Small factories that assemble electronics and appliance parts need a table-mounted four-axis SCARA robot arm to place, insert and press parts on a bench. They buy through cell builders, who fit the arm into guarded cells indoors. Two people must be able to set it in place without a hoist, and plant fitters must be able to service it with hand tools. An existing separate cabinet powers and controls four 200 V AC motors.

This is a middle-priced machine: cost matters, but not at the expense of accuracy. The maker is a machine shop that buys its drives. It can pay for one hard tool, without moving cores, and has two fitters for final assembly.

| Need | Target or limit |
|---|---|
| Volume | 600 a year |
| Reach | 500 mm; inward to 210 mm or less |
| Swing about the base | at least ±115° |
| Tool lift | 150 mm |
| Payload | 2 kg rated, 5 kg at reduced acceleration |
| Vertical push | 100 N rated, 300 N peak |
| Speeds | arm joints 600°/s, lift 1,300 mm/s, tool turn 1,667°/s |
| Repeatability at the tool | ±0.02 mm |
| Mass | 16 kg at most |
| Base with its sockets | within 250 x 210 mm |
| Height over the table, in all positions | 700 mm at most |
| Table | four M8 on 150 x 160 mm, two 6 mm dowels |
| Tool end | 16 mm h7, 25 mm free length, 10 mm passage |
| Services at the arm | 12 signal wires, two 6 mm air tubes |
| Supply | 220 V single phase, 800 W |
| Power loss | 5 kg must not sink; hand release |
| Position memory | 12 months switched off |
| Safety | ISO 10218-1 |

**Design reasoning**

**What the stretched arm asks of its joints**

The worst case for the shoulder is the arm stretched out with 2 kg at the tool. I allow 6 kg for the outer arm, centred 0.4 m from the shoulder. Without the inner arm and the motor's rotor, the inertia is 6 × 0.4² + 2 × 0.5² ≈ 1.5 kg m². A peak of 55 N m then gives at most about 37 rad/s², and 600°/s is reached in 0.28 s at best.

The elbow must hold the outer arm while the shoulder accelerates. With about 0.2 kg m² round the elbow, that takes 0.2 × 37 + (6 × 0.1 + 2 × 0.2) × 0.3 × 37 ≈ 18.5 N m.

A 300 N push on the work lifts the arm at 500 mm. About the rear edge of the base this is 300 × 0.63 = 189 N m, or 540 N in each front table bolt.

**Splitting 500 mm**

Links of 300 and 200 mm with ±142° at the elbow reach inward to 188 mm. Equal links of 250 mm would reach in to 163 mm, but they raise the payload's inertia at the elbow by (250/200)² = 1.56. The brief doesn't need that inner room, so the short outer link wins.

**Joints without backlash**

A planetary gearbox with 3 arcmin of play would let the tool move 0.44 mm at full reach. Both joints therefore get strain wave units, 50 to 1, with built-in crossed roller bearings:

- The shoulder has a size 20 unit (25 N m rated, 56 peak) and a 400 W motor.
- The elbow has a size 17 unit (21 and 44 N m) and a 200 W motor. That covers the 18.5 N m.

At 600°/s each motor turns at 100 × 50 = 5,000 rpm, its top speed. The 400 W motor could give 1.27 × 50 = 63 N m continuously, so the drive's current is held to what the reducer bears.

M3 screws tightened to 2 N m clamp with about 3.3 kN each. The twelve in the elbow's outer ring hold 12 × 3,300 × 0.15 × 0.037 ≈ 220 N m by friction.

**One shaft that lifts and turns**

A separate screw beside the tool shaft would need a second guide and a carriage that travels 150 mm above the arm. A bought ball screw spline does both jobs in one 16 mm shaft with an 11 mm bore. One nut lifts it and the other turns it.

With a 16 mm lead, 1,300 mm/s needs 4,875 rpm, so a 100 W motor drives the screw nut 1 to 1 by belt. Its 0.32 N m gives 0.32 × 2π / 0.016 = 126 N before losses, against 100 N rated. At the 300 N peak the belt pulls 44 N; its 9 mm width is good for 180 N.

With the shaft down, 110 N sideways at its tip (the shoulder's peak torque at 500 mm) acts 192 mm below the nut. On the 14.1 mm root circle of the ball groove that is about 120 MPa. With the elbow at a right angle, both arm joints at their peaks can press with nearly 400 N, or about 440 MPa. Whether the hollow shaft bears this has to be settled with its maker before release.

**Seventeen to one inside a 121 mm arm**

The tool turn needs 15 N m at the peak from a second 100 W motor. One belt stage from 16 teeth would need a wheel of 267 teeth, 255 mm across. Two stages, 16 to 60 and 18 to 80, give 16.7 to 1 and fit beside the other motors.

The second belt carries 15 / 0.0382 = 393 N. At 20 N per mm, its 20 mm width bears 400 N, so there is hardly any reserve; the belt's life at such peaks has to be worked out before release. A tension screw draws the intermediate shaft's housing along to set 200 N a span.

**Castings and the one hard tool**

Milling the base from solid would start with a 16 kg block. Pressure die casting would need hard tools for three large pieces. Base, inner arm and outer arm frame are therefore sand cast in A356-T6, the base round a core, and milled where they mate. Sand asks for draft, rounded corners and stock on the seats.

The inner arm is 31 mm deep between its bosses, with an 8 mm top and 6 mm ribs in bays that open downward. The outer frame is a tray with a raised wall round the nuts.

The hard tool goes to the cover. It is moulded in ABS, 2.8 mm thick, in one straight pull.

Flanges, pulleys and the idler parts are turned, mostly from 6061-T6; the idler shaft is C45. The nut carrier is milled. Brackets and plates are laser cut, and only two of them are bent.

**Cables past two turning joints**

Leads through the joints would need hollow reducers and motors, but these generators sit on solid 14 mm shafts. A 34.5 mm conduit arches from the base to the outer arm instead. Both of its fittings swivel, so the joints don't twist it. It holds the leads of three motors and their encoders, those of brake, button and earth, a sixteen-core user cable and two air tubes. Slit rubber inserts grip them, so no pull reaches a plug.

**Stopping and holding**

Urethane pads on cast lugs stop the arms, 1.8° past the shoulder's range and 1.3° past the elbow's. A stalled shoulder presses on its pad at a lever of 64 mm, with 55 / 0.064 = 860 N. The pads are estimated to take a quarter of full speed at the shoulder and half at the elbow. After a harder hit the robot must be inspected and its zeros set again. ISO 10218-1 asks mechanical stops to hold at full speed with the rated load. That is sixteen times the energy that the shoulder's pads take, too much for any urethane that fits the 11 mm between base and arm. Blocks that crush once must take the pads' place, with lugs to match; they may use some of the spare swing. Their length and the force at which they crush have to be worked out.

A 1 N m brake on the lift motor holds the screw nut against 393 N. The tool turn has no brake, so the load can still try to screw the shaft down through the held nut. With 5 kg and the shaft this is 52 N × 0.016 / 2π = 0.13 N m, or 0.008 N m at the roll motor. Only friction resists it. The roll motor must therefore have a brake too; its weight and its room under the panel have to be worked out.

The panel's button frees the brake with 24 V from the cabinet, which alone would fail with the mains. Each robot is therefore to come with a 24 V buffer supply and its 1.2 Ah battery, fitted in or beside the cabinet; the model doesn't have them yet. They are to feed only the button's line, so a brake still closes when the mains fails. The roll's brake is to share the lift brake's output, so that the button frees both. At 6 W each they draw 12 / 24 = 0.5 A, which the battery gives for 1.2 / 0.5 = 2.4 hours at best.

**Building it, and getting back in**

The shoulder drive is built as a module and lowered into the base. The inner arm, elbow reducer, frame and elbow motor follow, then the spline nut.

The screw nut never leaves its shaft, so carrier, lift motor, brake and idler are built round it on the bench. This group is lowered into the spline nut, dowelled and screwed down. Then come the roll motor, the collars, and the panel on its bracket.

The cover's window passes over the panel. The cover can slide up the conduit with every lead plugged in. The rear plate draws out 70 mm on its slack leads, so the battery can be changed.

**Against the brief**

- Volume: the processes suit 600 a year; assembly hours are to be tested.
- Reach, inner radius and swing: met, with 500 mm, 188 mm and ±127°. The new stops may use part of the last two, but must leave 210 mm and ±115°.
- Lift: met, 150 mm between buffers with 2 mm to spare at each end. The shaft's tip runs from 122 mm above the table to 28 mm below it, so the full stroke needs a riser or work beyond the table's edge.
- Payload: 2 kg met by the torques above; 5 kg at lower acceleration is to be tested.
- Push: the drive gives 100 and 300 N. The peak puts 150 N m on the shoulder's bearing, which is to be tested.
- Speeds: met one axis at a time. A full-speed roll adds 278 rpm to the lift motor in one direction, which cuts the lift to about 1,260 mm/s.
- Repeatability: to be tested. One encoder step is 0.0005 mm at the tool.
- Mass: 13.5 kg by estimate. The pieces may come nearer to 14.5 kg before cables and the roll's brake, so the 16 kg is to be tested on the scales.
- Base: met, 225 x 190 mm with its sockets.
- Height: about 577 mm straight ahead. At full swing the conduit's ends draw together and it rises, to roughly 600 mm; to be tested.
- Table: met, with four 9 mm holes on 150 x 160 mm and two 6 mm dowel holes.
- Tool end: met, with 29 mm free and an 11 mm bore. The spline grooves run to its end, so the tool needs a clamp hub.
- Services: met, with 16 wires and two tubes.
- Supply: 220 V met. All axes at rated torque and full speed give 757 W at their outputs, which leaves 43 W for losses. Reducers, motors and drives lose more, so the controller must hold the mean power below 800 W; the duty cycle that this allows has to be worked out, then tested.
- Power loss: holding 5 kg is missed while the roll is unbraked, and is to be tested with its brake. Hand release is missed when the mains fails, until the buffer supply's battery stands behind the button.
- Position memory: met by calculation, 2,400 mAh / 0.2 mA = 500 days.
- ISO 10218-1: missed at the stops; the rest is to be tested with the cabinet's two-channel stop.
- Handling and service: at 16 kg, two people carry 8 kg each. Cover, rear plate and carrier come off with hex keys; for the carrier, the shaft's lower snap ring must be levered off too. The idler's bearings need a press, so the idler must be offered as a complete spare.
- Cost: not costed.

**What is to be done next**

The model that follows has no crushing blocks, roll brake or buffer supply yet, and all three hold up its release. So do the strength of the hollow shaft and the life of the second roll belt, which are still to be settled. Once all this is done, the robot is to be tested:

1. Hang 5 kg on the shaft with the power off and only the two brakes to hold it.
2. Free the lift and the tool turn with the button while the mains is off, and move both by hand.
3. Run both arms into their stops at full speed with 2 kg.

design.py (build123d, millimetres) builds the pieces and their assembly, and ends with product, the parts list, where each made piece names the folder of its shop programs. Part 1 of 4:

FILE: design.py
"""Four-axis SCARA robot, 500 mm reach, 150 mm stroke. Heights named _Z are from the table."""

import functools
import math

from build123d import *


# Axes
INNER_LINK, OUTER_LINK = 300, 200
REACH = INNER_LINK + OUTER_LINK
SHOULDER_RANGE, ELBOW_RANGE, ROLL_RANGE = 127, 142, 360
STROKE, LIFT_LEFT = 150, 20
WAVE_RATIO, LEAD = 50, 16

# Screws, by thread
CLEAR = {3: 3.4, 4: 4.5, 8: 9}
PITCH = {3: 0.5, 4: 0.7, 10: 1.5, 14: 1, 32: 1.5}
SINK = {3: 6, 4: 7.5}  # counterbores
LEAD_IN = 0.5
SIDE_DRAFT, POCKET_DRAFT = 1.2, 2
CORD, CORD_GAP, CORD_GROOVE_W = 1.5, 1.2, 2  # O-rings on pilots and spigots are squeezed by a fifth

# Base
FOOT_T, FOOT_W, FOOT_R, FOOT_FRONT, BASE_REAR = 12, 190, 33, 78, -130
RELIEF_W, RELIEF_H = 104, 4
TABLE_BOLTS = [(x, y) for x in (-105, 45) for y in (-80, 80)]  # M8 on 150 x 160
TABLE_SPOT_D, TABLE_SPOT_H = 17, 1.5
TABLE_DOWELS, TABLE_DOWEL_D, TABLE_DOWEL_H = [(-30, -80), (-30, 80)], 6, 6
BASE_R, BASE_DRAFT, BASE_TOP_Z, TOWER_R, TOWER_EDGE_R = 69, 2.2, 141, 64.4, 3
ARCH_SIDE_Z, ARCH_CROWN_Z = 101, 122
BASE_WALL, BASE_FLOOR_Z, BASE_ROOF_Z, REAR_WALL = 6, 11, 130, 10
WINDOW_W, WINDOW_H, WINDOW_Z = 104, 76, 60
REAR_SCREWS = [(y, z) for y in (-57, 57) for z in (28, 90)]
BASE_EARTH, EARTH_PAD_D, EARTH_PAD_Z = (-20, -22), 11, 14
GLAND_X, GLAND_Z, GLAND_SPOT_D, GLAND_M = -99, 117, 47, 32

# Stops: a steel head or pin meets a urethane pad on a cast lug. The pads take a stalled drive, half of the elbow's speed or a quarter of the shoulder's;
# after a harder hit the robot is inspected and mastered again.
STOP_SCREW_D, STOP_SCREW_L, STOP_TAP_H, SHOULDER_STOP_R, ARM_STOP_ANGLE = 10, 16, 21, 69, 30  # they meet the pads at 128.8 degrees
BASE_LUG_X, BASE_LUG_W, BASE_LUG_Z, SHOULDER_PAD = (-73, -61), 18, 150.5, (12, 8, 9)  # a pad's length, thickness and height
ELBOW_STOP_R, STOP_PIN_D, STOP_PIN_L, STOP_PIN_DEPTH, STOP_PIN_HOLE = 54, 8, 24, 15, 7.98  # it meets the pads at 143.3 degrees
LUG_ANGLE, LUG_R, PAD_ANGLE, ELBOW_PAD, PAD_SEAT_D = 30, 60, 32.5, (10, 6, 8), 8

# Zero marks: each puts its axis within one turn of its motor, and the absolute encoder does the rest
SCRIBE_X, SCRIBE_H, SCRIBE_DOT_X, SCRIBE_DOT_D = (62, 234), 0.3, 70, 3
TICK_H, TICK_L = 0.6, 6

# Strain wave units, hat type with crossed roller bearing
WAVE_20 = dict(od=90, pilot=70, length=33.5, ring=20.5, outer_pcd=84, inner_pcd=62, cam=49, seals=(53, 75), tapped=True)
WAVE_17 = dict(od=80, pilot=60, length=32.5, ring=19, outer_pcd=74, inner_pcd=54, cam=41.5, seals=(46, 65), tapped=False)
WAVE_OUTER_N, WAVE_INNER_N, WAVE_SETBACK = 12, 16, 14  # screws; motor face to circular spline
CAM_PCD, CAM_WASHER_D, CAM_WASHER_T, KEY_W, KEY_L = 23, 30, 3, 5, 12

# Servo motors
FRAME_60 = dict(side=60, pilot=50, pilot_h=3, pcd=70, flange=6, shaft=14, reach=30, holes=(45, 135, 225, 315), cap=24)
FRAME_40 = dict(side=40, pilot=30, pilot_h=2.5, pcd=46, flange=5, shaft=8, reach=25, holes=(45, 225), cap=20)
LENGTH_400W, LENGTH_200W, LENGTH_100W = 102, 80, 68.5
SOCKET_OUT, SOCKET_SHIFT, SHAFT_FLAT = 4, 5.5, 0.5

# Plugs: the power plug is too thick for an encoder's socket, and the encoder plug too long for a power socket
POWER_PLUG, ENCODER_PLUG = dict(body=(13, 10), nose=(8, 6), high=9, boot=7), dict(body=(13, 10), nose=(10, 4.5), high=9, boot=6)
SMALL_PLUG = dict(body=(6, 5), nose=(4, 3), high=7, boot=4.4)  # brake and button
NIB_H, NIB_L, LATCH_W, LATCH_T = 0.5, 2, 3, 0.7

# Shoulder flange
FLANGE_D, FLANGE_TOP_Z, FLANGE_SPIGOT_D, FLANGE_PCD, FLANGE_N, FLANGE_GRIP = 120, 149.5, 96, 109, 8, 4
SHOULDER_WAVE_Z, FLANGE_SINK_H = 143, 5
SHOULDER_MOTOR_Z = SHOULDER_WAVE_Z - WAVE_SETBACK

# Inner arm
ARM_Z, ARM_TOP_Z, ARM_EDGE_R = 152, 183, 4
SHOULDER_BOSS_R, SHOULDER_BOSS_Z, ELBOW_BOSS_R, ELBOW_BOSS_Z = 52, 191, 45.5, 187.5
ARM_WALL, ARM_RIB, ARM_BAYS = 8, 6, (72, 127, 182, 237)  # ribbed underside
CAP_D, CAP_H = 96, 8
CAP_T, CAP_BORE, CAP_GROOVE_Z, CAP_VENT_D, CAP_VENT_Z = 2, 90.5, 1.2, 1.5, 4.8
PRY_Z, PRY_NOTCH_W = 4, 8  # a blade reaches the cap's upper groove through a notch in the boss
GREASE_H = 2
ELBOW_TAP_H, ELBOW_RELIEF_H = 13, 4  # the holes of the elbow reducer's screws are threaded below a plain mouth
SHOULDER_SEAT_Z = SHOULDER_WAVE_Z + WAVE_20["length"]
ELBOW_WAVE_Z = 200
ELBOW_SEAT_Z = ELBOW_WAVE_Z - WAVE_17["length"]

# Outer arm frame; x from the elbow
FRAME_R, FRAME_REAR_X, SEAM_Z, FRAME_Z, NOSE_Z = 60.5, -7, 212, 198, 178
SKIRT_D, SKIRT_Z, SKIRT_RELIEF_D, SKIRT_RELIEF_Z = 88, 189, 82, 191
LIP_R, LIP_Z, TRAY_R, TRAY_Z, TRAY_END = 57, 218, 52, 203, 180
ELBOW_PAD_R, ELBOW_PAD_Z, ELBOW_BORE, ADAPTER_LEAD_IN = 46, 212, 44, 1
REAR_PAD_X, REAR_PAD_W, REAR_PAD_Z = (-60.5, -45), 40, 220
WALL_R, WALL_BORE_R, WALL_ANGLE, WALL_Z, WELL_Z = 51, 41, 108, 263, 194.5  # raised wall round the nuts
BELT_ROOM_D, BELT_ROOM_Z = 85, 215
WALL_PCD, WALL_SCREWS, WALL_DOWELS, WALL_TAP_H = 93, (-100, -55, 0, 55, 100), (-78, 78), 14
DOWEL_TIGHT_D, DOWEL_FREE_D, DOWEL_DEPTH = 3.98, 4.02, 8
PAD_D, PAD_Z, POST_SPOT_D, POST_Z = 13, 205.6, 10, 204
PAD_RELIEF_L, PAD_RELIEF_W, PAD_RELIEF_OFFSET = 26, 8, 6  # across the front post's pad
ADAPTER_D, ADAPTER_PCD, ADAPTER_Z, HEAD_ROOM_D, HEAD_ROOM_H = 84, 75, 206, 6.5, 3.4
NECK_H, NECK_BORE, NECK_GROOVE_Z = 5.5, 37, -4  # the adapter's neck
ELBOW_MOTOR_Z = ELBOW_WAVE_Z + WAVE_SETBACK

# Cover: rings (rear x, rear z, front x, front z, half width), the last in the panel's plane
COVER_WALL = 2.8
COVER_RINGS = [(-67.5, 212, 260.5, 212, 60.5), (-66.5, 240, 259.8, 236, 59.7), (-64.5, 268, 258, 256, 58.4), (-61.5, 278, 257, 263, 57.8),
               (-56.5, 287, 255.5, 270, 57.2), (-53, 305, 251, 285, 55.3), (-49.5, 330, 241, 303, 52.5), (-46.5, 349, 227, 317, 50),
               (-43, 359, 212, 327, 47), (-37.5, 364.5, 195, 333, 43), (-32, 366.7, 179, 337, 39)]
CROWN_X, CROWN_R = (-26, 162), 34.5
PANEL_X, PANEL_Z, PANEL_TILT = 14, 361, 8
CONE_R, CONE_STEP_R, CONE_STEP_Z, CONE_TOP_Z, CONE_BORE = 21.3, 20, 353, 363, 35
COVER_BOSS_D, COVER_BOSS_H, COVER_HOLE = 8.5, 3.7, 4.6
GATE_X, GATE_W, GATE_POCKET_Y, GATE_POCKET_W, GATE_POCKET_H = 96, 12, 59.5, 4, 0.8  # the gate under its rim, and the frame's pocket for the stub

# User panel; x along its slope from the conduit
PANEL_T, PANEL_ENDS, PANEL_W, PANEL_R, PANEL_GAP = 1.5, (-25, 114), 66, 3, 0.8
COVER_SCREWS, EAR_D = [(x, y) for x in (-18, 47, 107) for y in (-28, 28)], 10  # the panel is notched round the cover's six ears
PANEL_STANDOFFS, PANEL_STANDOFF_D = [(x, side * y) for x, y in ((-2, 27), (30, 21), (104, 12)) for side in (-1, 1)], 4.2
USER_X, AIR_X, AIR_Y, BUTTON_X, BUTTON_D = 47, 83, 17, 86, 8
AIR_M, AIR_TUBE = 14, 6
DA_SHELL, DB_SHELL = (25.3, 33.3, 39.2), (39, 47, 53)  # D-sub sizes A and B: shell, screw spacing, flange
DA_PINS, DB_PINS = (2.29, [(8, -0.57, -1.98), (9, -0.57, 0), (9, 0.57, 1.98)]), (2.77, [(12, 0, -1.42), (13, 0, 1.42)])  # pitch; each row's count and middle
CONDUIT_D, GLAND_H, GLAND_D, GLAND_BORE = 34.5, 38, 43, 27

# Ball screw spline
SHAFT_D, SHAFT_BORE, SHAFT_Z, SHAFT_L = 16, 11, 102, 342
COLLAR_D, COLLAR_H, COLLAR_SLIT, COLLAR_SCREW_X, COLLAR_SEAT_Y, LOWER_COLLAR_Z = 31, 8, 1, 11.75, 5, 131
SNAP_WIRE, SNAP_GAP, SNAP_DEPTH = 1.6, 25, 2.6  # DIN 7993 A16: wire, gap in degrees, and its recess in a collar
NUT_D, NUT_END_D, RING_D, RING_FLANGE_D, RING_FLANGE_T, RING_PCD = 32.5, 31, 42, 54, 4, 48
SPLINE_NUT_Z, SPLINE_NUT_L, SPLINE_SEAT_Z, SPLINE_PCD, SPLINE_SPOT_D = 164, 46.4, 193, 25, 58
SCREW_NUT_Z, SCREW_NUT_L, SCREW_PCD, SCREW_PILOT_D = 254, 37, 25.5, 21
LOWER_BUFFER_H, UPPER_BUFFER_H, PULLEY_BORE = 3, 8, 18
CUP_D, CUP_BORE, CUP_FLANGE_T, CUP_WEB_T, CUP_GAP = 40, 35, 3, 4, 1  # the upper buffer's seat
CARRIER_T = 9
CARRIER_Z = WALL_Z + CARRIER_T

# Belt drives, all 3GT, good for 20 N a mm of width: teeth of the two pulleys, teeth of the belt, width, lower edge, direction
LIFT_BELT = dict(big=36, small=36, teeth=114, width=9, z=241, angle=168)  # 44 N at the peak thrust; set to 30 N a span
ROLL_BELT = dict(big=80, small=18, teeth=102, width=20, z=218, angle=196)  # 393 N at the peak torque; drawn to 200 N a span by the idler's tension screw
FIRST_BELT = dict(big=60, small=16, teeth=78, width=9, z=206.5, angle=187)  # 118 N at the peak torque; set to 40 N a span, 74 N on the motor's shaft
BELT_PITCH, PITCH_LINE, BELT_BACK = 3, 0.381, 0.8
GROOVE, GROOVE_RADII = [(1.1, 0), (0.9, 0.22), (0.6, 0.93)], (0.25, 1.52, 0.85)  # 3GT: half width and depth where its tip, flank and root arcs begin
BELT_TOOTH = [(0.92, -0.01), (0.59, 0.92), (0.22, 1.12)]  # its arcs are drawn as chords
PLATE_T, SLIDE, POST_D, POST_STUD = 6, 3, 8, 6
LIFT_MOTOR_Z, ROLL_MOTOR_Z = WALL_Z, 230
LIFT_SCREWS, ROLL_POSTS = [(122, 14), (140, 14), (130, 42), (156, 42)], [(45, -43), (48, -11), (102, -50)]
PAD_RELIEF = (ROLL_POSTS[-1][0], ROLL_POSTS[-1][1] + PAD_RELIEF_OFFSET)
LIFT_TEETH_Z, LIFT_TEETH_H, PULLEY_FLANGE_D, PULLEY_FLANGE_T, PULLEY_STEP_D = 240, 11, 39, 1.2, 28
STAKE_D, STAKE_H = 29, 0.5  # the lip that is rolled over each flange
LIFT_HUB_D, LIFT_HUB_H, LIFT_SET_H, SQUARE, SQUARE_H = 18, 18, 15.2, 12, 15
BRAKE_D, BRAKE_H, BRAKE_PCD, BRAKE_Z = 56, 14, 50, 222
ROLL_TEETH_Z, ROLL_TEETH_H, BELT_LEAD_IN = 217, 22, 1
WHEEL_Z, WHEEL_H, WHEEL_HUB_D, WHEEL_RECESS_D, WHEEL_RECESS_H = 205.5, 11, 21, 14, 3
IDLER_D, IDLER_KEY_W, IDLER_KEY_L, IDLER_KEY_DEPTH, WHEEL_KEY_DEPTH = 10, 3, 8, 1.8, 1.4  # DIN 6885
BEARING_D, BEARING_H, BEARING_Z, INNER_RING_D, BEARING_FIT = 22, 6, 241.5, 13.8, 0.01  # 6900; the lower one is pressed in, the upper one slides
SPRING_D, SPRING_BORE, SPRING_T, SPRING_H = 21.6, 17.8, 0.3, 1.2  # the wave washer under the upper one
HOUSING_D, HOUSING_FLANGE_D, HOUSING_FLANGE_T, HOUSING_SCREWS = 27, 54, 7, [(x, y) for x in (-10, 10) for y in (-18, 18)]
HOUSING_IN, HOUSING_OUT, TAIL_L, TAIL_W = 4, 1, 24.5, 16  # its travel from the taut place; the carrier's flat for the tension screw

# Panel bracket, rear plate and battery tray
SHEET_T, BEND_R, REAR_T = 3, 3, 2
BRACKET_REAR_X, BRACKET_FRONT_X, BRACKET_ENDS = -34, 152, (-58, 171)
BRACKET_W, BRACKET_DECK, REAR_LEG_Y, FRONT_LEG_Y = 76, (-26, 126), (-18, 18), (4, 30)
BRACKET_REAR_SCREWS, BRACKET_FRONT_SCREWS = [(-52, -12), (-52, 12)], [(164, 10), (164, 24)]
ARM_EARTH_Z = 316
POWER_AT, ENCODER_AT, USER_AT = (0, 78), (0, 52), (40, 75)  # seen from behind; the folded quill stays 24 off the middle and 35 behind the plate
EARTH_AT, REAR_AIR_AT, TRAY_SCREWS = [(-25, 90), (25, 90), (40, 46)], [(-40, 56), (-40, 77)], [(-13, 37), (13, 37)]
POWER_D, POWER_HOLES, POWER_FLANGE = 25.4, 27, 33.3  # bayonet flange socket, shell size 18
TRAY_W, TRAY_TAB_W, TRAY_L, TRAY_SHELF_Z, TRAY_TOP_Z = 86, 38, 68, 25, 42
BOARD_L, BOARD_W, BOARD_T, BOARD_X, STANDOFF_H = 38, 84, 1.6, -102, 6
BOARD_HOLES = [(x, y) for x in (-15, 15) for y in (-38, 38)]
CELL_X, CELL_EARS, CELL_EAR_T = -72, 66, 2

UP = (Align.CENTER, Align.CENTER, Align.MIN)
DOWN = (Align.CENTER, Align.CENTER, Align.MAX)


def polar(radius, angle, centre=(0, 0)):
    return centre[0] + radius * math.cos(math.radians(angle)), centre[1] + radius * math.sin(math.radians(angle))


def bolt_circle(pcd, count, start=0.0, centre=(0, 0)):
    return [polar(pcd / 2, start + 360 * k / count, centre) for k in range(count)]


def at_height(points, z):
    return [(x, y, z) for x, y in points]


def pitch_radius(belt, which):
    return belt[which] * BELT_PITCH / (2 * math.pi)


def tip_radius(belt, which):
    return pitch_radius(belt, which) - PITCH_LINE


def centres(belt):
    """The distance between the pulleys at which the belt is taut."""
    r1, r2, c = pitch_radius(belt, "big"), pitch_radius(belt, "small"), 100.0
    for _ in range(8):
        a = math.asin((r1 - r2) / c)
        c = (belt["teeth"] * BELT_PITCH - r1 * (math.pi + 2 * a) - r2 * (math.pi - 2 * a)) / (2 * math.cos(a))
    return c


def from_idler(x, y):
    """A place so far beyond the idler along the roll belt, and so far to its left."""
    return polar(y, ROLL_BELT["angle"] + 90, polar(x, ROLL_BELT["angle"], IDLER))


# Places that follow from the sizes; in the outer arm, x is from the elbow
QUILL = (OUTER_LINK, 0)
LIFT_MOTOR = polar(centres(LIFT_BELT), LIFT_BELT["angle"], QUILL)
IDLER = polar(centres(ROLL_BELT), ROLL_BELT["angle"], QUILL)
ROLL_MOTOR = polar(centres(FIRST_BELT), FIRST_BELT["angle"], IDLER)
BRAKE_SCREWS = bolt_circle(BRAKE_PCD, 3, LIFT_BELT["angle"])
IDLER_SCREWS = [from_idler(x, y) for x, y in HOUSING_SCREWS]
CARRIER_SCREWS = [polar(WALL_PCD / 2, a, QUILL) for a in WALL_SCREWS]
CARRIER_DOWELS = [polar(WALL_PCD / 2, a, QUILL) for a in WALL_DOWELS]
RING_SCREWS = bolt_circle(RING_PCD, 6, 0, QUILL)
ADAPTER_SCREWS = bolt_circle(ADAPTER_PCD, 4, 22.5)
FLANGE_SCREWS = bolt_circle(FLANGE_PCD, FLANGE_N, 22.5)
ARM_STOPS = [polar(SHOULDER_STOP_R, side * ARM_STOP_ANGLE) for side in (-1, 1)]
ELBOW_STOP = (INNER_LINK - ELBOW_STOP_R, 0)
PAD_SEATS = [[polar(side * (PAD_SEAT_D / 2 - ELBOW_PAD[1]), side * PAD_ANGLE + 90, polar(r, side * PAD_ANGLE)) for r in (LUG_R + 8, ELBOW_STOP_R - ELBOW_PAD[0] / 2)] for side in (-1, 1)]
BASE_TICK = [(x, 0, BASE_LUG_Z - TICK_H) for x in (BASE_LUG_X[0] - 2, BASE_LUG_X[1] + 2)]  # the roots of the zero marks
ARM_TICK = [(x - SHOULDER_BOSS_R, 0, ARM_Z + TICK_H) for x in (-2, TICK_L - 2)]
FRAME_TICKS = [[(FRAME_REAR_X - FRAME_R + x, 0, FRAME_Z + TICK_H) for x in (-2, TICK_L)],  # read against the scribe line, and the lower collar's slit
               [(OUTER_LINK + x, 0, NOSE_Z + TICK_H) for x in (FRAME_R + 2, RING_FLANGE_D / 2 + 2)]]
PANEL = Location((PANEL_X, 0, PANEL_Z), (0, PANEL_TILT, 0))
DECK_DROP = COVER_WALL + COVER_BOSS_H  # from the panel down to the bracket


def outer_bolts(wave, centre=(0, 0)):
    return bolt_circle(wave["outer_pcd"], WAVE_OUTER_N, 15, centre)


def inner_bolts(wave):
    return bolt_circle(wave["inner_pcd"], WAVE_INNER_N, 11.25)


def motor_bolts(frame, centre=(0, 0)):
    return [polar(frame["pcd"] / 2, a, centre) for a in frame["holes"]]


def hung_bolts(centre):
    """The screws of a 40 mm motor that stands shaft down, its sockets to the rear."""
    return [(centre[0] - x, centre[1] + y) for x, y in motor_bolts(FRAME_40)]


# Sketches and bodies that several pieces use

def half_section(points):
    """The section of a turned piece, from (radius, z) corners."""
    with BuildSketch(Plane.XZ) as section:
        Polygon(*points, align=None)
    return section.sketch


def ring_section(bore, outside, z0, z1, edge=0.0):
    a, b = bore / 2, outside / 2
    if not edge:
        return [(a, z0), (b, z0), (b, z1), (a, z1)]
    return [(a + edge, z0), (b - edge, z0), (b, z0 + edge), (b, z1 - edge), (b - edge, z1), (a + edge, z1), (a, z1 - edge), (a, z0 + edge)]


def cord_groove(radius, bore, z):
    """The corners of an O-ring's groove in a spigot that enters this bore, from z upward."""
    return [(radius, z), (bore / 2 - CORD_GAP, z), (bore / 2 - CORD_GAP, z + CORD_GROOVE_W), (radius, z + CORD_GROOVE_W)]


def motor_seat(z, way):
    """The corners of the mouth of a 60 mm motor's seat, with the recess for its O-ring, from the face at z inward."""
    r, floor = FRAME_60["pilot"] / 2, z + way * CORD_GAP
    return [(r + CORD_GROOVE_W, z), (r + CORD_GROOVE_W, floor), (r + 0.3, floor), (r, floor + way * 0.3)]


def seat(diameter, mouth_z, floor_z, centre=(0, 0), lead_in=LEAD_IN):
    """The room of a bored seat with its lead-in."""
    way, r = math.copysign(1, mouth_z - floor_z), diameter / 2
    with BuildPart() as room:
        revolve(half_section([(0, floor_z), (r, floor_z), (r, mouth_z - way * lead_in), (r + lead_in, mouth_z), (0, mouth_z)]), Axis.Z)
    return room.part.translate((*centre, 0))


def vee(root, way):
    """The room of an engraved line along x, from the two ends of its root; it opens upward (1) or downward (-1)."""
    (x0, _, z), (x1, _, _) = root
    with BuildPart() as room:
        with BuildSketch(Plane.YZ.offset(x0)):
            Polygon((0, z), (way, z + way), (-way, z + way), align=None)
        extrude(amount=x1 - x0)
        with Locations([Location(end, (90 - 90 * way, 0, 0)) for end in root]):
            Cone(0, 1, 1, align=UP)
    return room.part


def drafted(outline, z0, z1, angle):
    """The outline at z0, drawn to z1 and narrowing by the angle."""
    body = Solid.extrude_taper(outline.faces()[0], (0, 0, abs(z1 - z0)), angle)
    return (body if z1 > z0 else body.mirror(Plane.XY)).translate((0, 0, z0))


def lean(height, angle):
    return height * math.tan(math.radians(angle))


def rounded_box(x0, x1, width, radius, y=0.0):
    with BuildSketch() as outline:
        with Locations(((x0 + x1) / 2, y)):
            RectangleRounded(x1 - x0, width, radius)
    return outline.sketch


def link_outline(a, ra, b, rb):
    """Two circles and their tangents."""
    way = math.degrees(math.atan2(b[1] - a[1], b[0] - a[0]))
    side = math.degrees(math.acos((ra - rb) / math.dist(a, b)))
    with BuildSketch() as outline:
        with BuildLine():
            ThreePointArc(polar(ra, way + side, a), polar(ra, way + 180, a), polar(ra, way - side, a))
            Line(polar(ra, way - side, a), polar(rb, way - side, b))
            ThreePointArc(polar(rb, way - side, b), polar(rb, way, b), polar(rb, way + side, b))
            Line(polar(rb, way + side, b), polar(ra, way + side, a))
        make_face()
    return outline.sketch


def sector(radius, angle, centre=(0, 0)):
    with BuildSketch() as outline:
        with BuildLine():
            ThreePointArc(polar(radius, -angle, centre), polar(radius, 0, centre), polar(radius, angle, centre))
            Polyline(polar(radius, angle, centre), centre, polar(radius, -angle, centre))
        make_face()
    return outline.sketch


def edges_at(shape, z):
    return shape.edges().filter_by(lambda e: abs(e.bounding_box().min.Z - z) + abs(e.bounding_box().max.Z - z) < 0.01)


# The three castings. Each has its origin on its joint's axis, at the table; stock is left on the faces that are machined.

def d_outline(radius, rear):
    with BuildSketch() as outline:
        with BuildLine():
            Polyline((0, radius), (rear, radius), (rear, -radius), (0, -radius))
            ThreePointArc((0, -radius), (radius, 0), (0, radius))
        make_face()
    return outline.sketch


def base_roof(radius, top_z, drop, blend, edge):
    """All that lies under the arched rear and the round tower, which a fillet joins."""
    with BuildPart() as roof:
        with BuildSketch(Plane.YZ):
            with BuildLine():
                side = FOOT_W / 2
                sag = (ARCH_CROWN_Z - ARCH_SIDE_Z) * (side / TOWER_R) ** 2
                ThreePointArc((-side, ARCH_CROWN_Z - drop - sag), (0, ARCH_CROWN_Z - drop), (side, ARCH_CROWN_Z - drop - sag))
                Polyline((side, ARCH_CROWN_Z - drop - sag), (side, -10), (-side, -10), (-side, ARCH_CROWN_Z - drop - sag))
            make_face()
        extrude(amount=160, both=True)
        arch = roof.part
        revolve(half_section([(0, 60), (radius + lean(top_z - 60, BASE_DRAFT), 60), (radius, top_z), (0, top_z)]), Axis.Z)
        fillet([e for e in roof.edges() if e.geom_type == GeomType.BSPLINE and e.center().Z < arch.bounding_box().max.Z + 1], blend)
        fillet(edges_at(roof, top_z), edge)
    return roof.part


def base_lug(stock=0.0):
    return rounded_box(BASE_LUG_X[0] - 0.3 * stock, BASE_LUG_X[1] + stock, BASE_LUG_W + 2 * stock, 0.5 + stock)


def base_outside(stock=0.0):
    with BuildSketch() as foot:
        with Locations((FOOT_FRONT, 0)):
            Rectangle(260, FOOT_W, align=(Align.MAX, Align.CENTER))
        fillet(foot.vertices().group_by(Axis.X)[-1], FOOT_R)
    with BuildPart() as body:
        add(drafted(foot.sketch, RELIEF_H, FOOT_T, SIDE_DRAFT))
        fillet(edges_at(body, FOOT_T), 1.5)
        add(drafted(d_outline(BASE_R, -160), FOOT_T, BASE_TOP_Z + 10, BASE_DRAFT))
        fillet(edges_at(body, FOOT_T).filter_by(lambda e: -165 < e.center().X < BASE_R + 1 and abs(e.center().Y) < BASE_R + 1), 5)
        add(drafted(foot.sketch, RELIEF_H, -stock, SIDE_DRAFT))
        relief = drafted(rounded_box(-200, 100, RELIEF_W + 1, 3), -3, RELIEF_H, 5)
        add(relief.fillet(2, edges_at(relief, RELIEF_H)), mode=Mode.SUBTRACT)
        add(base_roof(TOWER_R, BASE_TOP_Z, 0, 11, TOWER_EDGE_R), mode=Mode.INTERSECT)
        add(drafted(rounded_box(BASE_LUG_X[0] - 1.5, -54, 38, 7), ARCH_CROWN_Z - 6, BASE_TOP_Z + stock, SIDE_DRAFT))  # foot of the stops' lug
        if stock:
            add(drafted(base_lug(stock), BASE_TOP_Z, BASE_LUG_Z + stock, SIDE_DRAFT))
        else:
            extrude(base_lug().translate((0, 0, BASE_TOP_Z)), amount=BASE_LUG_Z - BASE_TOP_Z)
        for draft in (-SIDE_DRAFT, SIDE_DRAFT) if stock else (0,):
            split(bisect_by=Plane((BASE_REAR - 1.6 * stock, 0, RELIEF_H), z_dir=(1, 0, lean(1, draft))))
    return body.part


def base_window():
    with BuildSketch(Plane.YZ.offset(BASE_REAR + REAR_WALL + 5)) as window:
        with Locations((0, WINDOW_Z)):
            RectangleRounded(WINDOW_W, WINDOW_H, 6)
    return window.sketch


def base_room(stock=0.0):
    """The hollow, with its openings to the rear and to the top."""
    with BuildPart() as room:
        add(drafted(d_outline(BASE_R - BASE_WALL, BASE_REAR + REAR_WALL), BASE_FLOOR_Z, BASE_TOP_Z, BASE_DRAFT))
        fillet(room.edges().filter_by(lambda e: e.center().Z < BASE_FLOOR_Z + 1 or (e.center().X < -100 and e.center().Z < 100)), 3)
        add(base_roof(TOWER_R - BASE_WALL + 0.5, BASE_ROOF_Z, 11, 6, 3), mode=Mode.INTERSECT)
        fillet(room.edges().filter_by(lambda e: e.geom_type in (GeomType.LINE, GeomType.ELLIPSE) and e.length > 80 and 90 < e.center().Z < ARCH_CROWN_Z), 2.5)
        extrude(base_window(), amount=-REAR_WALL - 10 - 10 * stock)
        with Locations((*BASE_EARTH, BASE_FLOOR_Z)):
            Cone(EARTH_PAD_D / 2 + 6, EARTH_PAD_D / 2 - stock, EARTH_PAD_Z - BASE_FLOOR_Z + stock / 2, align=UP, mode=Mode.SUBTRACT)
        with Locations((0, 0, BASE_ROOF_Z - 5)):
            Cylinder(FLANGE_SPIGOT_D / 2 - 2, 20 + 10 * stock, align=UP)
    return room.part


@functools.cache
def make_base():
    with BuildPart() as base:
        add(base_outside())
        add(base_room(), mode=Mode.SUBTRACT)
        add(seat(FLANGE_SPIGOT_D, BASE_TOP_Z, BASE_ROOF_Z - 2), mode=Mode.SUBTRACT)
        with Locations(at_height(FLANGE_SCREWS, BASE_TOP_Z)):
            Hole(2, 14)
        add(vee(BASE_TICK, 1), mode=Mode.SUBTRACT)
        with Locations((GLAND_X, 0, GLAND_Z)):
            Cylinder(GLAND_SPOT_D / 2, 30, align=UP, mode=Mode.SUBTRACT)
            Hole(GLAND_M / 2, 14)
        with Locations(at_height(TABLE_BOLTS, FOOT_T - TABLE_SPOT_H)):
            Cylinder(TABLE_SPOT_D / 2, 8, align=UP, mode=Mode.SUBTRACT)
            Hole(CLEAR[8] / 2, FOOT_T)
        with Locations((*BASE_EARTH, EARTH_PAD_Z)):
            Hole(2, EARTH_PAD_Z)
        with Locations(TABLE_DOWELS):
            Hole(TABLE_DOWEL_D / 2, TABLE_DOWEL_H)
        with Locations(Plane.YZ.offset(BASE_REAR)), Locations(REAR_SCREWS):
            Hole(2, REAR_WALL + 2)
    return base.part


def boss_section(radius, top_z):
    """A boss on the arm: a rounded edge, and a foot that flares into the top."""
    high = top_z - ARM_TOP_Z
    foot = min(5.0, high - 2.2)
    with BuildSketch(Plane.XZ) as section:
        with BuildLine():
            Polyline((radius + foot, ARM_TOP_Z), (radius + foot + 9, ARM_TOP_Z - ARM_EDGE_R - 1), (0, ARM_TOP_Z - ARM_EDGE_R - 1), (0, top_z), (radius - 2.1, top_z))
            RadiusArc((radius - 2.1, top_z), (radius - 0.1, top_z - 1.9), 2)
            Line((radius - 0.1, top_z - 1.9), (radius, ARM_TOP_Z + foot))
            RadiusArc((radius, ARM_TOP_Z + foot), (radius + foot, ARM_TOP_Z), -foot * 1.05)
        make_face()
    return section.sketch


def arm_half_width(x):
    return SHOULDER_BOSS_R + (ELBOW_BOSS_R - SHOULDER_BOSS_R) * x / INNER_LINK


def inner_arm_outside(stock=0.0):
    outline = link_outline((0, 0), SHOULDER_BOSS_R + lean(stock, SIDE_DRAFT), (INNER_LINK, 0), ELBOW_BOSS_R + lean(stock, SIDE_DRAFT))
    with BuildPart() as bosses:
        revolve(boss_section(SHOULDER_BOSS_R - 0.4, SHOULDER_BOSS_Z), Axis.Z)
        elbow = revolve(boss_section(ELBOW_BOSS_R - 0.3, ELBOW_BOSS_Z), Axis.Z, mode=Mode.PRIVATE)
        add(elbow.translate((INNER_LINK, 0, 0)))
        add(drafted(outline, ARM_Z - stock, SHOULDER_BOSS_Z + 5, SIDE_DRAFT), mode=Mode.INTERSECT)
    with BuildPart() as arm:
        add(drafted(outline, ARM_Z - stock, ARM_TOP_Z, SIDE_DRAFT))
        fillet(edges_at(arm, ARM_TOP_Z), ARM_EDGE_R)
        add(bosses.part)
        with Locations((*ELBOW_STOP, ARM_TOP_Z - 1)):
            Cone(7.5, 6.5, ELBOW_BOSS_Z - ARM_TOP_Z + 1, align=UP)
    return arm.part


def arm_bays():
    """The hollows between the ribs of the underside."""
    with BuildPart() as bays:
        for x0, x1 in zip(ARM_BAYS, ARM_BAYS[1:]):
            wide = arm_half_width(x1) - ARM_WALL - ARM_RIB / 2
            for side in (-1, 1):
                add(drafted(rounded_box(x0, x1 - ARM_RIB, wide, 7, side * (wide + ARM_RIB) / 2), ARM_Z - 3, ARM_TOP_Z - ARM_WALL, POCKET_DRAFT))
        fillet(edges_at(bays, ARM_TOP_Z - ARM_WALL), 3)
    return bays.part


@functools.cache
def make_inner_arm():
    elbow = (INNER_LINK, 0)
    with BuildPart() as arm:
        add(inner_arm_outside())
        add(arm_bays(), mode=Mode.SUBTRACT)
        add(seat(WAVE_20["od"], ARM_Z, SHOULDER_SEAT_Z), mode=Mode.SUBTRACT)
        add(seat(CAP_D, SHOULDER_BOSS_Z, SHOULDER_BOSS_Z - CAP_H), mode=Mode.SUBTRACT)
        add(seat(WAVE_17["od"], ELBOW_BOSS_Z, ELBOW_SEAT_Z, elbow), mode=Mode.SUBTRACT)
        with Locations((0, 0, SHOULDER_SEAT_Z)):
            Hole(WAVE_20["pilot"] / 2 - 2, GREASE_H)
        with Locations((*elbow, ELBOW_SEAT_Z)):
            Hole(WAVE_17["pilot"] / 2 - 2, GREASE_H)
        with Locations(at_height(outer_bolts(WAVE_20), SHOULDER_SEAT_Z)):
            Cylinder(CLEAR[3] / 2, 8, align=UP, mode=Mode.SUBTRACT)
        with Locations(at_height(outer_bolts(WAVE_17, elbow), ELBOW_SEAT_Z)):
            Hole(CLEAR[3] / 2, ELBOW_RELIEF_H)
            Hole(1.5, ELBOW_TAP_H)
        with Locations(at_height(ARM_STOPS, ARM_Z)):
            Hole(STOP_SCREW_D / 2, STOP_TAP_H)
        with Locations((*ELBOW_STOP, ELBOW_BOSS_Z)):
            Hole(STOP_PIN_HOLE / 2, STOP_PIN_DEPTH + 1)
        with Locations((-SHOULDER_BOSS_R, 0, SHOULDER_BOSS_Z - CAP_H + PRY_Z)):
            Box(14, PRY_NOTCH_W, CAP_H, align=UP, mode=Mode.SUBTRACT)
        with Locations((SCRIBE_DOT_X, 0, ARM_TOP_Z)):
            Cone(0, SCRIBE_DOT_D / 2, SCRIBE_DOT_D / 2, align=DOWN, mode=Mode.SUBTRACT)
        add([vee([(x, 0, ARM_TOP_Z - SCRIBE_H) for x in SCRIBE_X], 1), vee(ARM_TICK, -1)], mode=Mode.SUBTRACT)
    return arm.part


def frame_outline(radius):
    return link_outline((FRAME_REAR_X, 0), radius, QUILL, radius)


def frame_casting(stock=0.0):
    with BuildPart() as underside:  # flat, with the round nose flaring out of it
        with BuildSketch(Plane.XZ):
            with BuildLine():
                Polyline((90, FRAME_Z), (300, FRAME_Z), (300, SEAM_Z + 1), (0, SEAM_Z + 1), (0, NOSE_Z), (62, NOSE_Z), (62.2, NOSE_Z + 4))
                Bezier((62.2, NOSE_Z + 4), (62.7, FRAME_Z - 5), (72, FRAME_Z), (90, FRAME_Z))
            make_face()
        revolve(axis=Axis.Z)
    with BuildPart() as frame:
        add(drafted(frame_outline(FRAME_R), SEAM_Z, NOSE_Z - 1, SIDE_DRAFT))
        add(underside.part.translate((OUTER_LINK + 2, 0, 0)), mode=Mode.INTERSECT)
        add(drafted(frame_outline(FRAME_R), SEAM_Z, LIP_Z, POCKET_DRAFT))
        add(drafted(sector(WALL_R + lean(WALL_Z - LIP_Z, SIDE_DRAFT), WALL_ANGLE + 1.5, QUILL), LIP_Z, WALL_Z + stock, SIDE_DRAFT))
        with BuildSketch(mode=Mode.PRIVATE) as tray_outline:
            add(d_outline(TRAY_R, FRAME_REAR_X - TRAY_END).rotate(Axis.Z, 180).translate((FRAME_REAR_X, 0)))
            fillet(tray_outline.vertices().group_by(Axis.X)[-1], 8)
        tray = drafted(tray_outline.sketch, LIP_Z, TRAY_Z, POCKET_DRAFT)
        add(tray.fillet(3, edges_at(tray, TRAY_Z)), mode=Mode.SUBTRACT)
        well = Solid.make_cone(WALL_BORE_R - lean(WALL_Z - WELL_Z, 1.5), WALL_BORE_R + lean(3, 1.5), WALL_Z + 3 - WELL_Z, Plane((*QUILL, WELL_Z)))
        add(well.fillet(3, edges_at(well, WELL_Z)), mode=Mode.SUBTRACT)
        with Locations((0, 0, TRAY_Z - 1)):
            Cone(ELBOW_PAD_R + 0.5, ELBOW_PAD_R, ELBOW_PAD_Z - TRAY_Z + 1, align=UP)
        add(drafted(rounded_box(*REAR_PAD_X, REAR_PAD_W, 4), TRAY_Z - 1, REAR_PAD_Z + stock, POCKET_DRAFT))
        add(drafted(rounded_box(REAR_PAD_X[0] + 2, 0, REAR_PAD_W - 2, 4), TRAY_Z - 1, ELBOW_PAD_Z, POCKET_DRAFT))
        with Locations(at_height(ROLL_POSTS, TRAY_Z - 1)):
            Cone(PAD_D / 2 + 0.5, PAD_D / 2, PAD_Z - TRAY_Z + 1, align=UP)
        with Locations((0, 0, SKIRT_Z - stock)):
            Cone(SKIRT_D / 2 - lean(stock, POCKET_DRAFT), SKIRT_D / 2 + lean(10, POCKET_DRAFT), 10 + stock, align=UP)
        add(drafted(sector(LUG_R, LUG_ANGLE), SKIRT_Z + 10, SKIRT_Z - stock, POCKET_DRAFT))  # the elbow's stop meets this lug
        fillet(edges_at(frame, FRAME_Z).filter_by(lambda e: math.hypot(e.center().X, e.center().Y) < LUG_R + 0.2 and e.bounding_box().size.X < 100 and e.bounding_box().min.X > -50), 2)
    return frame.part


@functools.cache
def make_outer_arm_frame():
    with BuildPart() as frame:
        add(frame_casting())
        with BuildSketch(Plane.XY.offset(SEAM_Z)):  # the cover's seat
            add(frame_outline(FRAME_R + 1))
            add(frame_outline(LIP_R), mode=Mode.SUBTRACT)
        extrude(amount=LIP_Z - SEAM_Z, dir=(0, 0, 1), mode=Mode.SUBTRACT)
        with BuildSketch(Plane.XY.offset(SEAM_Z)):  # the stub of the cover's gate hangs free in this pocket
            with Locations((GATE_X, GATE_POCKET_Y)):
                SlotCenterToCenter(GATE_W, GATE_POCKET_W)
        extrude(amount=-GATE_POCKET_H, mode=Mode.SUBTRACT)
        with Locations((0, 0, SKIRT_Z)):
            Hole(SKIRT_RELIEF_D / 2, SKIRT_RELIEF_Z - SKIRT_Z)
        add(seat(WAVE_17["pilot"], SKIRT_RELIEF_Z, ELBOW_WAVE_Z), mode=Mode.SUBTRACT)
        add(seat(ADAPTER_D, ELBOW_PAD_Z, ADAPTER_Z, lead_in=ADAPTER_LEAD_IN), mode=Mode.SUBTRACT)
        add(seat(RING_D, SPLINE_SEAT_Z, NOSE_Z - 1, QUILL), mode=Mode.SUBTRACT)
        with Locations((*QUILL, SPLINE_SEAT_Z)):
            Cylinder(SPLINE_SPOT_D / 2, 5, align=UP, mode=Mode.SUBTRACT)
        with Locations((*QUILL, BELT_ROOM_Z)):
            Cylinder(BELT_ROOM_D / 2, WALL_Z - BELT_ROOM_Z, align=UP, mode=Mode.SUBTRACT)
        add(seat(ELBOW_BORE, ADAPTER_Z, ELBOW_WAVE_Z - 1), mode=Mode.SUBTRACT)
        with Locations((0, 0, ADAPTER_Z)):
            with Locations(inner_bolts(WAVE_17)):
                Hole(CLEAR[3] / 2, 8)
            with Locations(ADAPTER_SCREWS):
                Hole(2, 11)
        with Locations(at_height(RING_SCREWS, SPLINE_SEAT_Z)):
            Hole(1.5, 16)
        with Locations(at_height(ROLL_POSTS, POST_Z)):
            Cylinder(POST_SPOT_D / 2, 20, align=UP, mode=Mode.SUBTRACT)
            Hole(2, 16)
        with BuildSketch(Plane.XY.offset(POST_Z)):  # the roll motor belt passes over this side of the front post's pad
            with Locations(PAD_RELIEF):
                SlotCenterToCenter(PAD_RELIEF_L, PAD_RELIEF_W)
        extrude(amount=LIP_Z - POST_Z, mode=Mode.SUBTRACT)
        with Locations(at_height(CARRIER_SCREWS, WALL_Z) + at_height(BRACKET_REAR_SCREWS, REAR_PAD_Z)):
            Hole(2, WALL_TAP_H)
        with Locations(at_height(CARRIER_DOWELS, WALL_Z)):
            Hole(DOWEL_TIGHT_D / 2, DOWEL_DEPTH)
        with BuildSketch(Plane.XY.offset(SKIRT_Z)):  # the seats of the elbow's pads
            for a, b in PAD_SEATS:
                add(link_outline(a, PAD_SEAT_D / 2, b, PAD_SEAT_D / 2))
        extrude(amount=FRAME_Z - SKIRT_Z, dir=(0, 0, 1), mode=Mode.SUBTRACT)
        add([vee(root, -1) for root in FRAME_TICKS], mode=Mode.SUBTRACT)
    return frame.part


# The moulded cover, about the elbow's axis

def panel_height(x):
    return PANEL_Z - lean(x - PANEL_X, PANEL_TILT)


def cover_rings(wall, count=36):
    """Rings at even steps on curves that never overshoot the named ones, moved in by the wall."""
    rows = COVER_RINGS + [(CROWN_X[0], panel_height(CROWN_X[0]), CROWN_X[1], panel_height(CROWN_X[1]), CROWN_R)]
    steps = [math.dist(a, b) ** 0.8 for a, b in zip(rows, rows[1:])]
    rates = [[(v - u) / h for u, v in zip(a, b)] for a, b, h in zip(rows, rows[1:], steps)]
    slopes = [rates[0], *([2 * p * q / (p + q) if p * q > 0 else 0 for p, q in zip(a, b)] for a, b in zip(rates, rates[1:])), rates[-1]]
    rings = []
    for i in range(count):
        s, k = i * sum(steps) / (count - 1), 0
        while k < len(steps) - 1 and s > steps[k]:
            s, k = s - steps[k], k + 1
        t, h = s / steps[k], steps[k]
        rings.append([(1 + 2 * t) * (1 - t) ** 2 * a + t * (1 - t) ** 2 * h * p + t * t * (3 - 2 * t) * b + t * t * (t - 1) * h * q
                      for a, b, p, q in zip(rows[k], rows[k + 1], slopes[k], slopes[k + 1])])
    if not wall:
        return rings
    inner = []
    for k, (xr, zr, xf, zf, w) in enumerate(rings):
        dxr, dzr, dxf, dzf, dw = (b - a for a, b in zip(rings[max(k - 1, 0)], rings[min(k + 1, count - 1)]))
        rear, front = math.atan2(dxr, dzr), math.atan2(-dxf, dzf)
        side = math.atan2(-dw, (dzr + dzf + lean(dxr + dxf, PANEL_TILT) * k / count) / 2)
        inner.append([xr + wall * math.cos(rear), zr - wall * math.sin(rear), xf - wall * math.cos(front), zf - wall * math.sin(front), w - wall * math.cos(side)])
    inner[0][1] = inner[0][3] = SEAM_Z - 1
    inner[-1][1], inner[-1][3] = (panel_height(x) - wall / math.cos(math.radians(PANEL_TILT)) for x in inner[-1][0:3:2])
    return inner


def cover_ring(xr, zr, xf, zf, w):
    plane = Plane((xr, 0, zr), x_dir=(xf - xr, 0, zf - zr), z_dir=(zr - zf, 0, xf - xr))
    return plane * link_outline((w, 0), w, (math.hypot(xf - xr, zf - zr) - w, 0), w).wire()


@functools.cache
def cover_body(wall=0.0):
    """The outside of the cover, or with a wall the room in it."""
    foot_z, foot_r = 300, CONE_R + lean(CONE_STEP_Z - 300, 1.5)
    if wall:
        cone = [(foot_r - wall, foot_z), (CONE_R - wall, CONE_STEP_Z - wall), (CONE_BORE / 2 + 0.2, CONE_STEP_Z - 1), (CONE_BORE / 2, CONE_TOP_Z)]
    else:
        cone = [(foot_r, foot_z), (CONE_R, CONE_STEP_Z), (CONE_STEP_R + 0.2, CONE_STEP_Z), (CONE_STEP_R, CONE_TOP_Z)]
    with BuildPart() as body:
        add(Solid.make_loft([cover_ring(*ring) for ring in cover_rings(wall)]))
        add(revolve(half_section([(0, foot_z), *cone, (0, CONE_TOP_Z)]), Axis.Z, mode=Mode.PRIVATE).translate((*QUILL, 0)))
        root = body.edges().filter_by(lambda e: all(abs(math.dist((p.X, p.Y), QUILL) - (CONE_R + 0.7 - wall)) < 0.7 and p.Z < CONE_STEP_Z - 8 for p in (e @ 0, e @ 0.3, e @ 0.6)))
        fillet(root, 4 + wall)
    return body.part


def deck_opening():
    """What hangs under the panel passes through this in the bracket."""
    with BuildSketch() as opening:
        Circle(GLAND_M / 2 + 2)
        add(rounded_box(0, AIR_X, 24, 2))
        add(rounded_box(AIR_X - 30, AIR_X + 14, 57, 5))
        fillet(opening.vertices().filter_by(lambda v: abs(abs(v.Y) - 12) < 0.01 and 10 < v.X < AIR_X - 20), 3)
    return opening.sketch


def panel_outline(gap=0.0, slope=0.0):
    """The panel's edge, or with a gap and seen from above the cover's window, which passes over the panel and all on it."""
    k, w, ear = math.cos(math.radians(slope)), PANEL_W / 2 + gap, EAR_D / 2 + PANEL_GAP - gap
    (rear, front), (first, middle, last), y = (k * x for x in PANEL_ENDS), (k * x for x, _ in COVER_SCREWS[::2]), COVER_SCREWS[1][1] - ear
    side = [(rear - gap, y), (first + ear, y), (first + ear, w), (middle - ear, w), (middle - ear, y), (middle + ear, y), (middle + ear, w), (last - ear, w), (last - ear, y), (front + gap, y)]
    with BuildSketch() as outline:
        Polygon(*[(x, -y) for x, y in side], *side[::-1], align=None)
        notches = outline.vertices().filter_by(lambda v: abs(v.Y) < w - 1 and rear < v.X < front)
        fillet(notches, ear - 1)
        fillet(outline.vertices().filter_by(lambda v: abs(v.Y) > w - 0.01 or not rear + 0.01 < v.X < front - 0.01), PANEL_R + gap)
    return outline.sketch


def under_panel(drop):
    return Solid.make_box(400, 200, 60, Plane(PANEL * Location((-150, -100, -60 - drop))))


def cover_screws():
    return [(PANEL * Location((x, y, -DECK_DROP / 2))).position for x, y in COVER_SCREWS]


def cover_bosses():
    with BuildPart() as bosses:
        with Locations(cover_screws()):
            Cone(COVER_BOSS_D / 2 - 0.2, COVER_BOSS_D / 2 + 0.2, 16)
        add(under_panel(COVER_WALL / 2), mode=Mode.INTERSECT)
        add(under_panel(DECK_DROP), mode=Mode.SUBTRACT)
    return bosses.part

def cover_openings():
    with BuildPart() as openings:
        extrude(panel_outline(PANEL_GAP, PANEL_TILT).translate((PANEL_X, 0, 335)), amount=35)
        draft(openings.faces().filter_by(Axis.Z, reverse=True), Plane.XY.offset(350), 0.6)
        with Locations(cover_screws()):
            Cone(COVER_HOLE / 2 + 0.15, COVER_HOLE / 2 - 0.15, 16)
        add(under_panel(0), mode=Mode.INTERSECT)
    return openings.part


@functools.cache
def make_cover():
    with BuildPart() as cover:
        add(cover_body())
        add(cover_body(COVER_WALL), mode=Mode.SUBTRACT)
        add(cover_bosses())
        add(cover_openings(), mode=Mode.SUBTRACT)
    return cover.part


# Turned pieces: each has a named section of (radius, z) corners, which its program follows too

FLANGE_H, FLANGE_SPIGOT_H = FLANGE_TOP_Z - SHOULDER_MOTOR_Z, BASE_TOP_Z - SHOULDER_MOTOR_Z
FLANGE_OUTSIDE = [(FLANGE_SPIGOT_D / 2 - 0.02 - LEAD_IN, 0), (FLANGE_SPIGOT_D / 2 - 0.02, LEAD_IN), (FLANGE_SPIGOT_D / 2 - 0.02, FLANGE_SPIGOT_H),
                  (FLANGE_D / 2, FLANGE_SPIGOT_H), (FLANGE_D / 2, FLANGE_H - LEAD_IN), (FLANGE_D / 2 - LEAD_IN, FLANGE_H)]
FLANGE_INSIDE = [(WAVE_20["pilot"] / 2 + LEAD_IN, FLANGE_H), (WAVE_20["pilot"] / 2, FLANGE_H - LEAD_IN), (WAVE_20["pilot"] / 2, WAVE_SETBACK),
                 (FRAME_60["pilot"] / 2, WAVE_SETBACK), *motor_seat(0, 1)[::-1]]


def make_shoulder_flange():
    with BuildPart() as flange:
        revolve(half_section(FLANGE_OUTSIDE + FLANGE_INSIDE), Axis.Z)
        with Locations(at_height(FLANGE_SCREWS, FLANGE_H)):
            CounterBoreHole(CLEAR[4] / 2, SINK[4] / 2, FLANGE_H - FLANGE_SPIGOT_H - FLANGE_GRIP, FLANGE_H)
        with Locations(inner_bolts(WAVE_20)):
            Hole(SINK[3] / 2, FLANGE_SINK_H)
            Hole(CLEAR[3] / 2, FLANGE_H)
        with Locations(motor_bolts(FRAME_60)):
            Hole(2, 8.5)
    return flange.part


CAP_R = CAP_D / 2 - 0.1
CAP_OUTSIDE = [(CAP_R - 0.3, 0), (CAP_R, 0.3), *cord_groove(CAP_R, CAP_D, CAP_GROOVE_Z), *cord_groove(CAP_R, CAP_D, PRY_Z), (CAP_R, CAP_H)]
CAP_INSIDE = [(0, CAP_H - CAP_T), (CAP_BORE / 2, CAP_H - CAP_T), (CAP_BORE / 2, 0)]


def radial(radius, angle, z):
    """A place on a hub, with z pointing outward."""
    return Location((0, 0, z), (0, 0, angle)) * Location((radius, 0, 0), (0, 90, 0))


def make_shoulder_cap():
    """An O-ring in the lower groove holds it; it is levered out by the upper one, and the vent lets the air in."""
    with BuildPart() as cap:
        revolve(half_section(CAP_OUTSIDE + [(0, CAP_H)] + CAP_INSIDE), Axis.Z)
        with Locations(radial(CAP_R, 0, CAP_VENT_Z)):
            Hole(CAP_VENT_D / 2, 4)
    return cap.part


ADAPTER_H = ELBOW_MOTOR_Z - ADAPTER_Z
NECK_R, PILOT_FLOOR = ELBOW_BORE / 2 - 0.06, ADAPTER_H - FRAME_60["pilot_h"] - 0.3
ADAPTER_NECK = [(NECK_R - LEAD_IN, -NECK_H), (NECK_R, LEAD_IN - NECK_H), *cord_groove(NECK_R, ELBOW_BORE, NECK_GROOVE_Z), (NECK_R, 0)]
ADAPTER_OUTSIDE = ring_section(0, ADAPTER_D - 0.02, 0, ADAPTER_H, LEAD_IN)[1:5]
ADAPTER_INSIDE = motor_seat(ADAPTER_H, -1) + [(FRAME_60["pilot"] / 2, PILOT_FLOOR), (NECK_BORE / 2, PILOT_FLOOR), (NECK_BORE / 2, -NECK_H)]


def make_elbow_adapter():
    """Its neck seals in the frame's bore, so that the grease reaches none of the screws."""
    with BuildPart() as adapter:
        revolve(half_section(ADAPTER_NECK + ADAPTER_OUTSIDE + ADAPTER_INSIDE), Axis.Z)
        with Locations(inner_bolts(WAVE_17)):
            Hole(HEAD_ROOM_D / 2, HEAD_ROOM_H)
        with Locations(ADAPTER_SCREWS):
            Hole(CLEAR[4] / 2, ADAPTER_H)
        with Locations(motor_bolts(FRAME_60)):
            Hole(2, ADAPTER_H)
    return adapter.part


CAM_SCREWS = bolt_circle(CAM_PCD, 3, 60)


def make_generator_washer():
    with BuildPart() as washer:
        revolve(half_section(ring_section(CLEAR[4], CAM_WASHER_D, 0, CAM_WASHER_T)), Axis.Z)
        with Locations(CAM_SCREWS):
            Hole(CLEAR[3] / 2, CAM_WASHER_T)
    return washer.part


def grooves(belt, which, z):
    """The 3GT grooves of a pulley; one lies on the x axis."""
    tip, (round_off, flank, root) = tip_radius(belt, which), GROOVE_RADII
    left = [(math.sqrt((tip - depth) ** 2 - half ** 2), half) for half, depth in GROOVE]
    corners = left + [(x, -y) for x, y in left[::-1]]
    with BuildSketch() as groove:
        with BuildLine():
            for a, b, radius in zip(corners, corners[1:], (round_off, -flank, -root, -flank, round_off)):
                RadiusArc(a, b, radius)
            Polyline(corners[-1], (tip + 0.5, corners[-1][1]), (tip + 0.5, corners[0][1]), corners[0])
        make_face()
    with BuildSketch(Plane.XY.offset(z)) as gaps:
        with PolarLocations(0, belt[which]):
            add(groove.sketch)
    return gaps.sketch


SPLINE_TOP_Z = SPLINE_NUT_Z + SPLINE_NUT_L
SPLINE_WEB = (ROLL_TEETH_Z - SPLINE_TOP_Z, 14)
SPLINE_PULLEY_H, SPLINE_TIP = SPLINE_WEB[0] + ROLL_TEETH_H, tip_radius(ROLL_BELT, "big")
SPLINE_OUTSIDE = [(19, -2), (19, SPLINE_WEB[0]), (SPLINE_TIP, SPLINE_WEB[0]), (SPLINE_TIP, SPLINE_PULLEY_H - BELT_LEAD_IN), (SPLINE_TIP - BELT_LEAD_IN, SPLINE_PULLEY_H)]
SPLINE_DISH = [(33, SPLINE_PULLEY_H), (33, SPLINE_WEB[1]), (PULLEY_BORE / 2, SPLINE_WEB[1])]
SPLINE_PILOT = [(PULLEY_BORE / 2, 0), (NUT_D / 2 + 0.02, 0), (NUT_D / 2 + 0.02, -1.5), (NUT_D / 2 + 0.52, -2)]
SPLINE_SCREWS, SCREW_SCREWS = bolt_circle(SPLINE_PCD, 4, 45), bolt_circle(SCREW_PCD, 4, 45)


def make_spline_pulley():
    with BuildPart() as pulley:
        revolve(half_section(SPLINE_OUTSIDE + SPLINE_DISH + SPLINE_PILOT), Axis.Z)
        extrude(grooves(ROLL_BELT, "big", SPLINE_WEB[0]), amount=ROLL_TEETH_H, mode=Mode.SUBTRACT)
        with Locations(SPLINE_SCREWS):
            Hole(CLEAR[3] / 2, SPLINE_PULLEY_H)
    return pulley.part


LIFT_TIP, SCREW_PULLEY_H = tip_radius(LIFT_BELT, "big"), SCREW_NUT_Z - LIFT_TEETH_Z
SCREW_OUTSIDE = [(LIFT_TIP, 0), (LIFT_TIP, LIFT_TEETH_H), (15.4, LIFT_TEETH_H), (15.4, SCREW_PULLEY_H), (SCREW_PILOT_D / 2 - 0.02, SCREW_PULLEY_H),
                 (SCREW_PILOT_D / 2 - 0.02, SCREW_PULLEY_H + 1.6), (SCREW_PILOT_D / 2 - 0.42, SCREW_PULLEY_H + 2)]


def make_screw_pulley():
    with BuildPart() as pulley:
        revolve(half_section(SCREW_OUTSIDE + [(PULLEY_BORE / 2, SCREW_PULLEY_H + 2), (PULLEY_BORE / 2, 0)]), Axis.Z)
        extrude(grooves(LIFT_BELT, "big", 0), amount=LIFT_TEETH_H, mode=Mode.SUBTRACT)
        with Locations(SCREW_SCREWS):
            Hole(CLEAR[3] / 2, SCREW_PULLEY_H + 2)
    return pulley.part


STEP_R, STAKE_STOCK, SQUARE_R, SQUARE_END = PULLEY_STEP_D / 2 - 0.02, 0.06, 8, -2.5


def flange_step(z, way, hub, staked):
    """The corners of a flange's seat, from the teeth at z to the hub: as turned, or with its end rolled over the flange."""
    lip, end = z + way * PULLEY_FLANGE_T, z + way * (PULLEY_FLANGE_T + STAKE_H)
    if staked:
        return [(LIFT_TIP, z), (STEP_R, z), (STEP_R, lip), (STAKE_D / 2, lip), (STAKE_D / 2, end), (hub, end)]
    return [(LIFT_TIP, z), (STEP_R, z), (STEP_R, end + way * STAKE_STOCK), (hub, end + way * STAKE_STOCK)]


def lift_hub_side(staked=False):
    return flange_step(LIFT_TEETH_H, 1, LIFT_HUB_D / 2, staked) + [(LIFT_HUB_D / 2, LIFT_HUB_H - 0.3), (LIFT_HUB_D / 2 - 0.3, LIFT_HUB_H)]


def lift_square_side(staked=False):
    return [(SQUARE_R - 1, -SQUARE_H), (SQUARE_R, 1 - SQUARE_H)] + flange_step(0, -1, SQUARE_R, staked)[::-1]


def make_lift_pulley(staked=True):
    bore = FRAME_40["shaft"] / 2
    with BuildPart() as pulley:
        revolve(half_section(lift_square_side(staked) + lift_hub_side(staked) + [(bore, LIFT_HUB_H), (bore, -SQUARE_H)]), Axis.Z)
        extrude(grooves(LIFT_BELT, "small", 0), amount=LIFT_TEETH_H, mode=Mode.SUBTRACT)
        with BuildSketch(Plane.XY.offset(-SQUARE_H)):  # the square drives the brake's disc
            Circle(SQUARE_R + 1)
            Rectangle(SQUARE, SQUARE, mode=Mode.SUBTRACT)
        extrude(amount=SQUARE_H + SQUARE_END, mode=Mode.SUBTRACT)
        with Locations([radial(LIFT_HUB_D / 2, a, LIFT_SET_H) for a in (0, 90)]):
            Hole(1.5, 6.5)
    return pulley.part


def make_pulley_flange():
    with BuildPart() as flange:
        revolve(half_section(ring_section(PULLEY_STEP_D, PULLEY_FLANGE_D, 0, PULLEY_FLANGE_T)), Axis.Z)
    return flange.part


CUP_Z = CARRIER_Z + RING_FLANGE_T
CUP_H = SCREW_NUT_Z + SCREW_NUT_L + CUP_GAP + CUP_WEB_T - CUP_Z
CUP_OUTSIDE = [(RING_FLANGE_D / 2, 0), (RING_FLANGE_D / 2, CUP_FLANGE_T), (CUP_D / 2, CUP_FLANGE_T), (CUP_D / 2, CUP_H - LEAD_IN), (CUP_D / 2 - LEAD_IN, CUP_H)]
CUP_INSIDE = [(PULLEY_BORE / 2, CUP_H), (PULLEY_BORE / 2, CUP_H - CUP_WEB_T), (CUP_BORE / 2, CUP_H - CUP_WEB_T), (CUP_BORE / 2, LEAD_IN), (CUP_BORE / 2 + LEAD_IN, 0)]


def make_buffer_seat():
    """It stands still over the screw nut, so that the collar can't lock the nut through the buffer."""
    with BuildPart() as cup:
        revolve(half_section(CUP_OUTSIDE + CUP_INSIDE), Axis.Z)
        with Locations(bolt_circle(RING_PCD, 6)):
            Hole(CLEAR[3] / 2, CUP_FLANGE_T)
    return cup.part


PINION = (ROLL_TEETH_Z - WHEEL_Z, ROLL_TEETH_Z - WHEEL_Z + ROLL_TEETH_H)
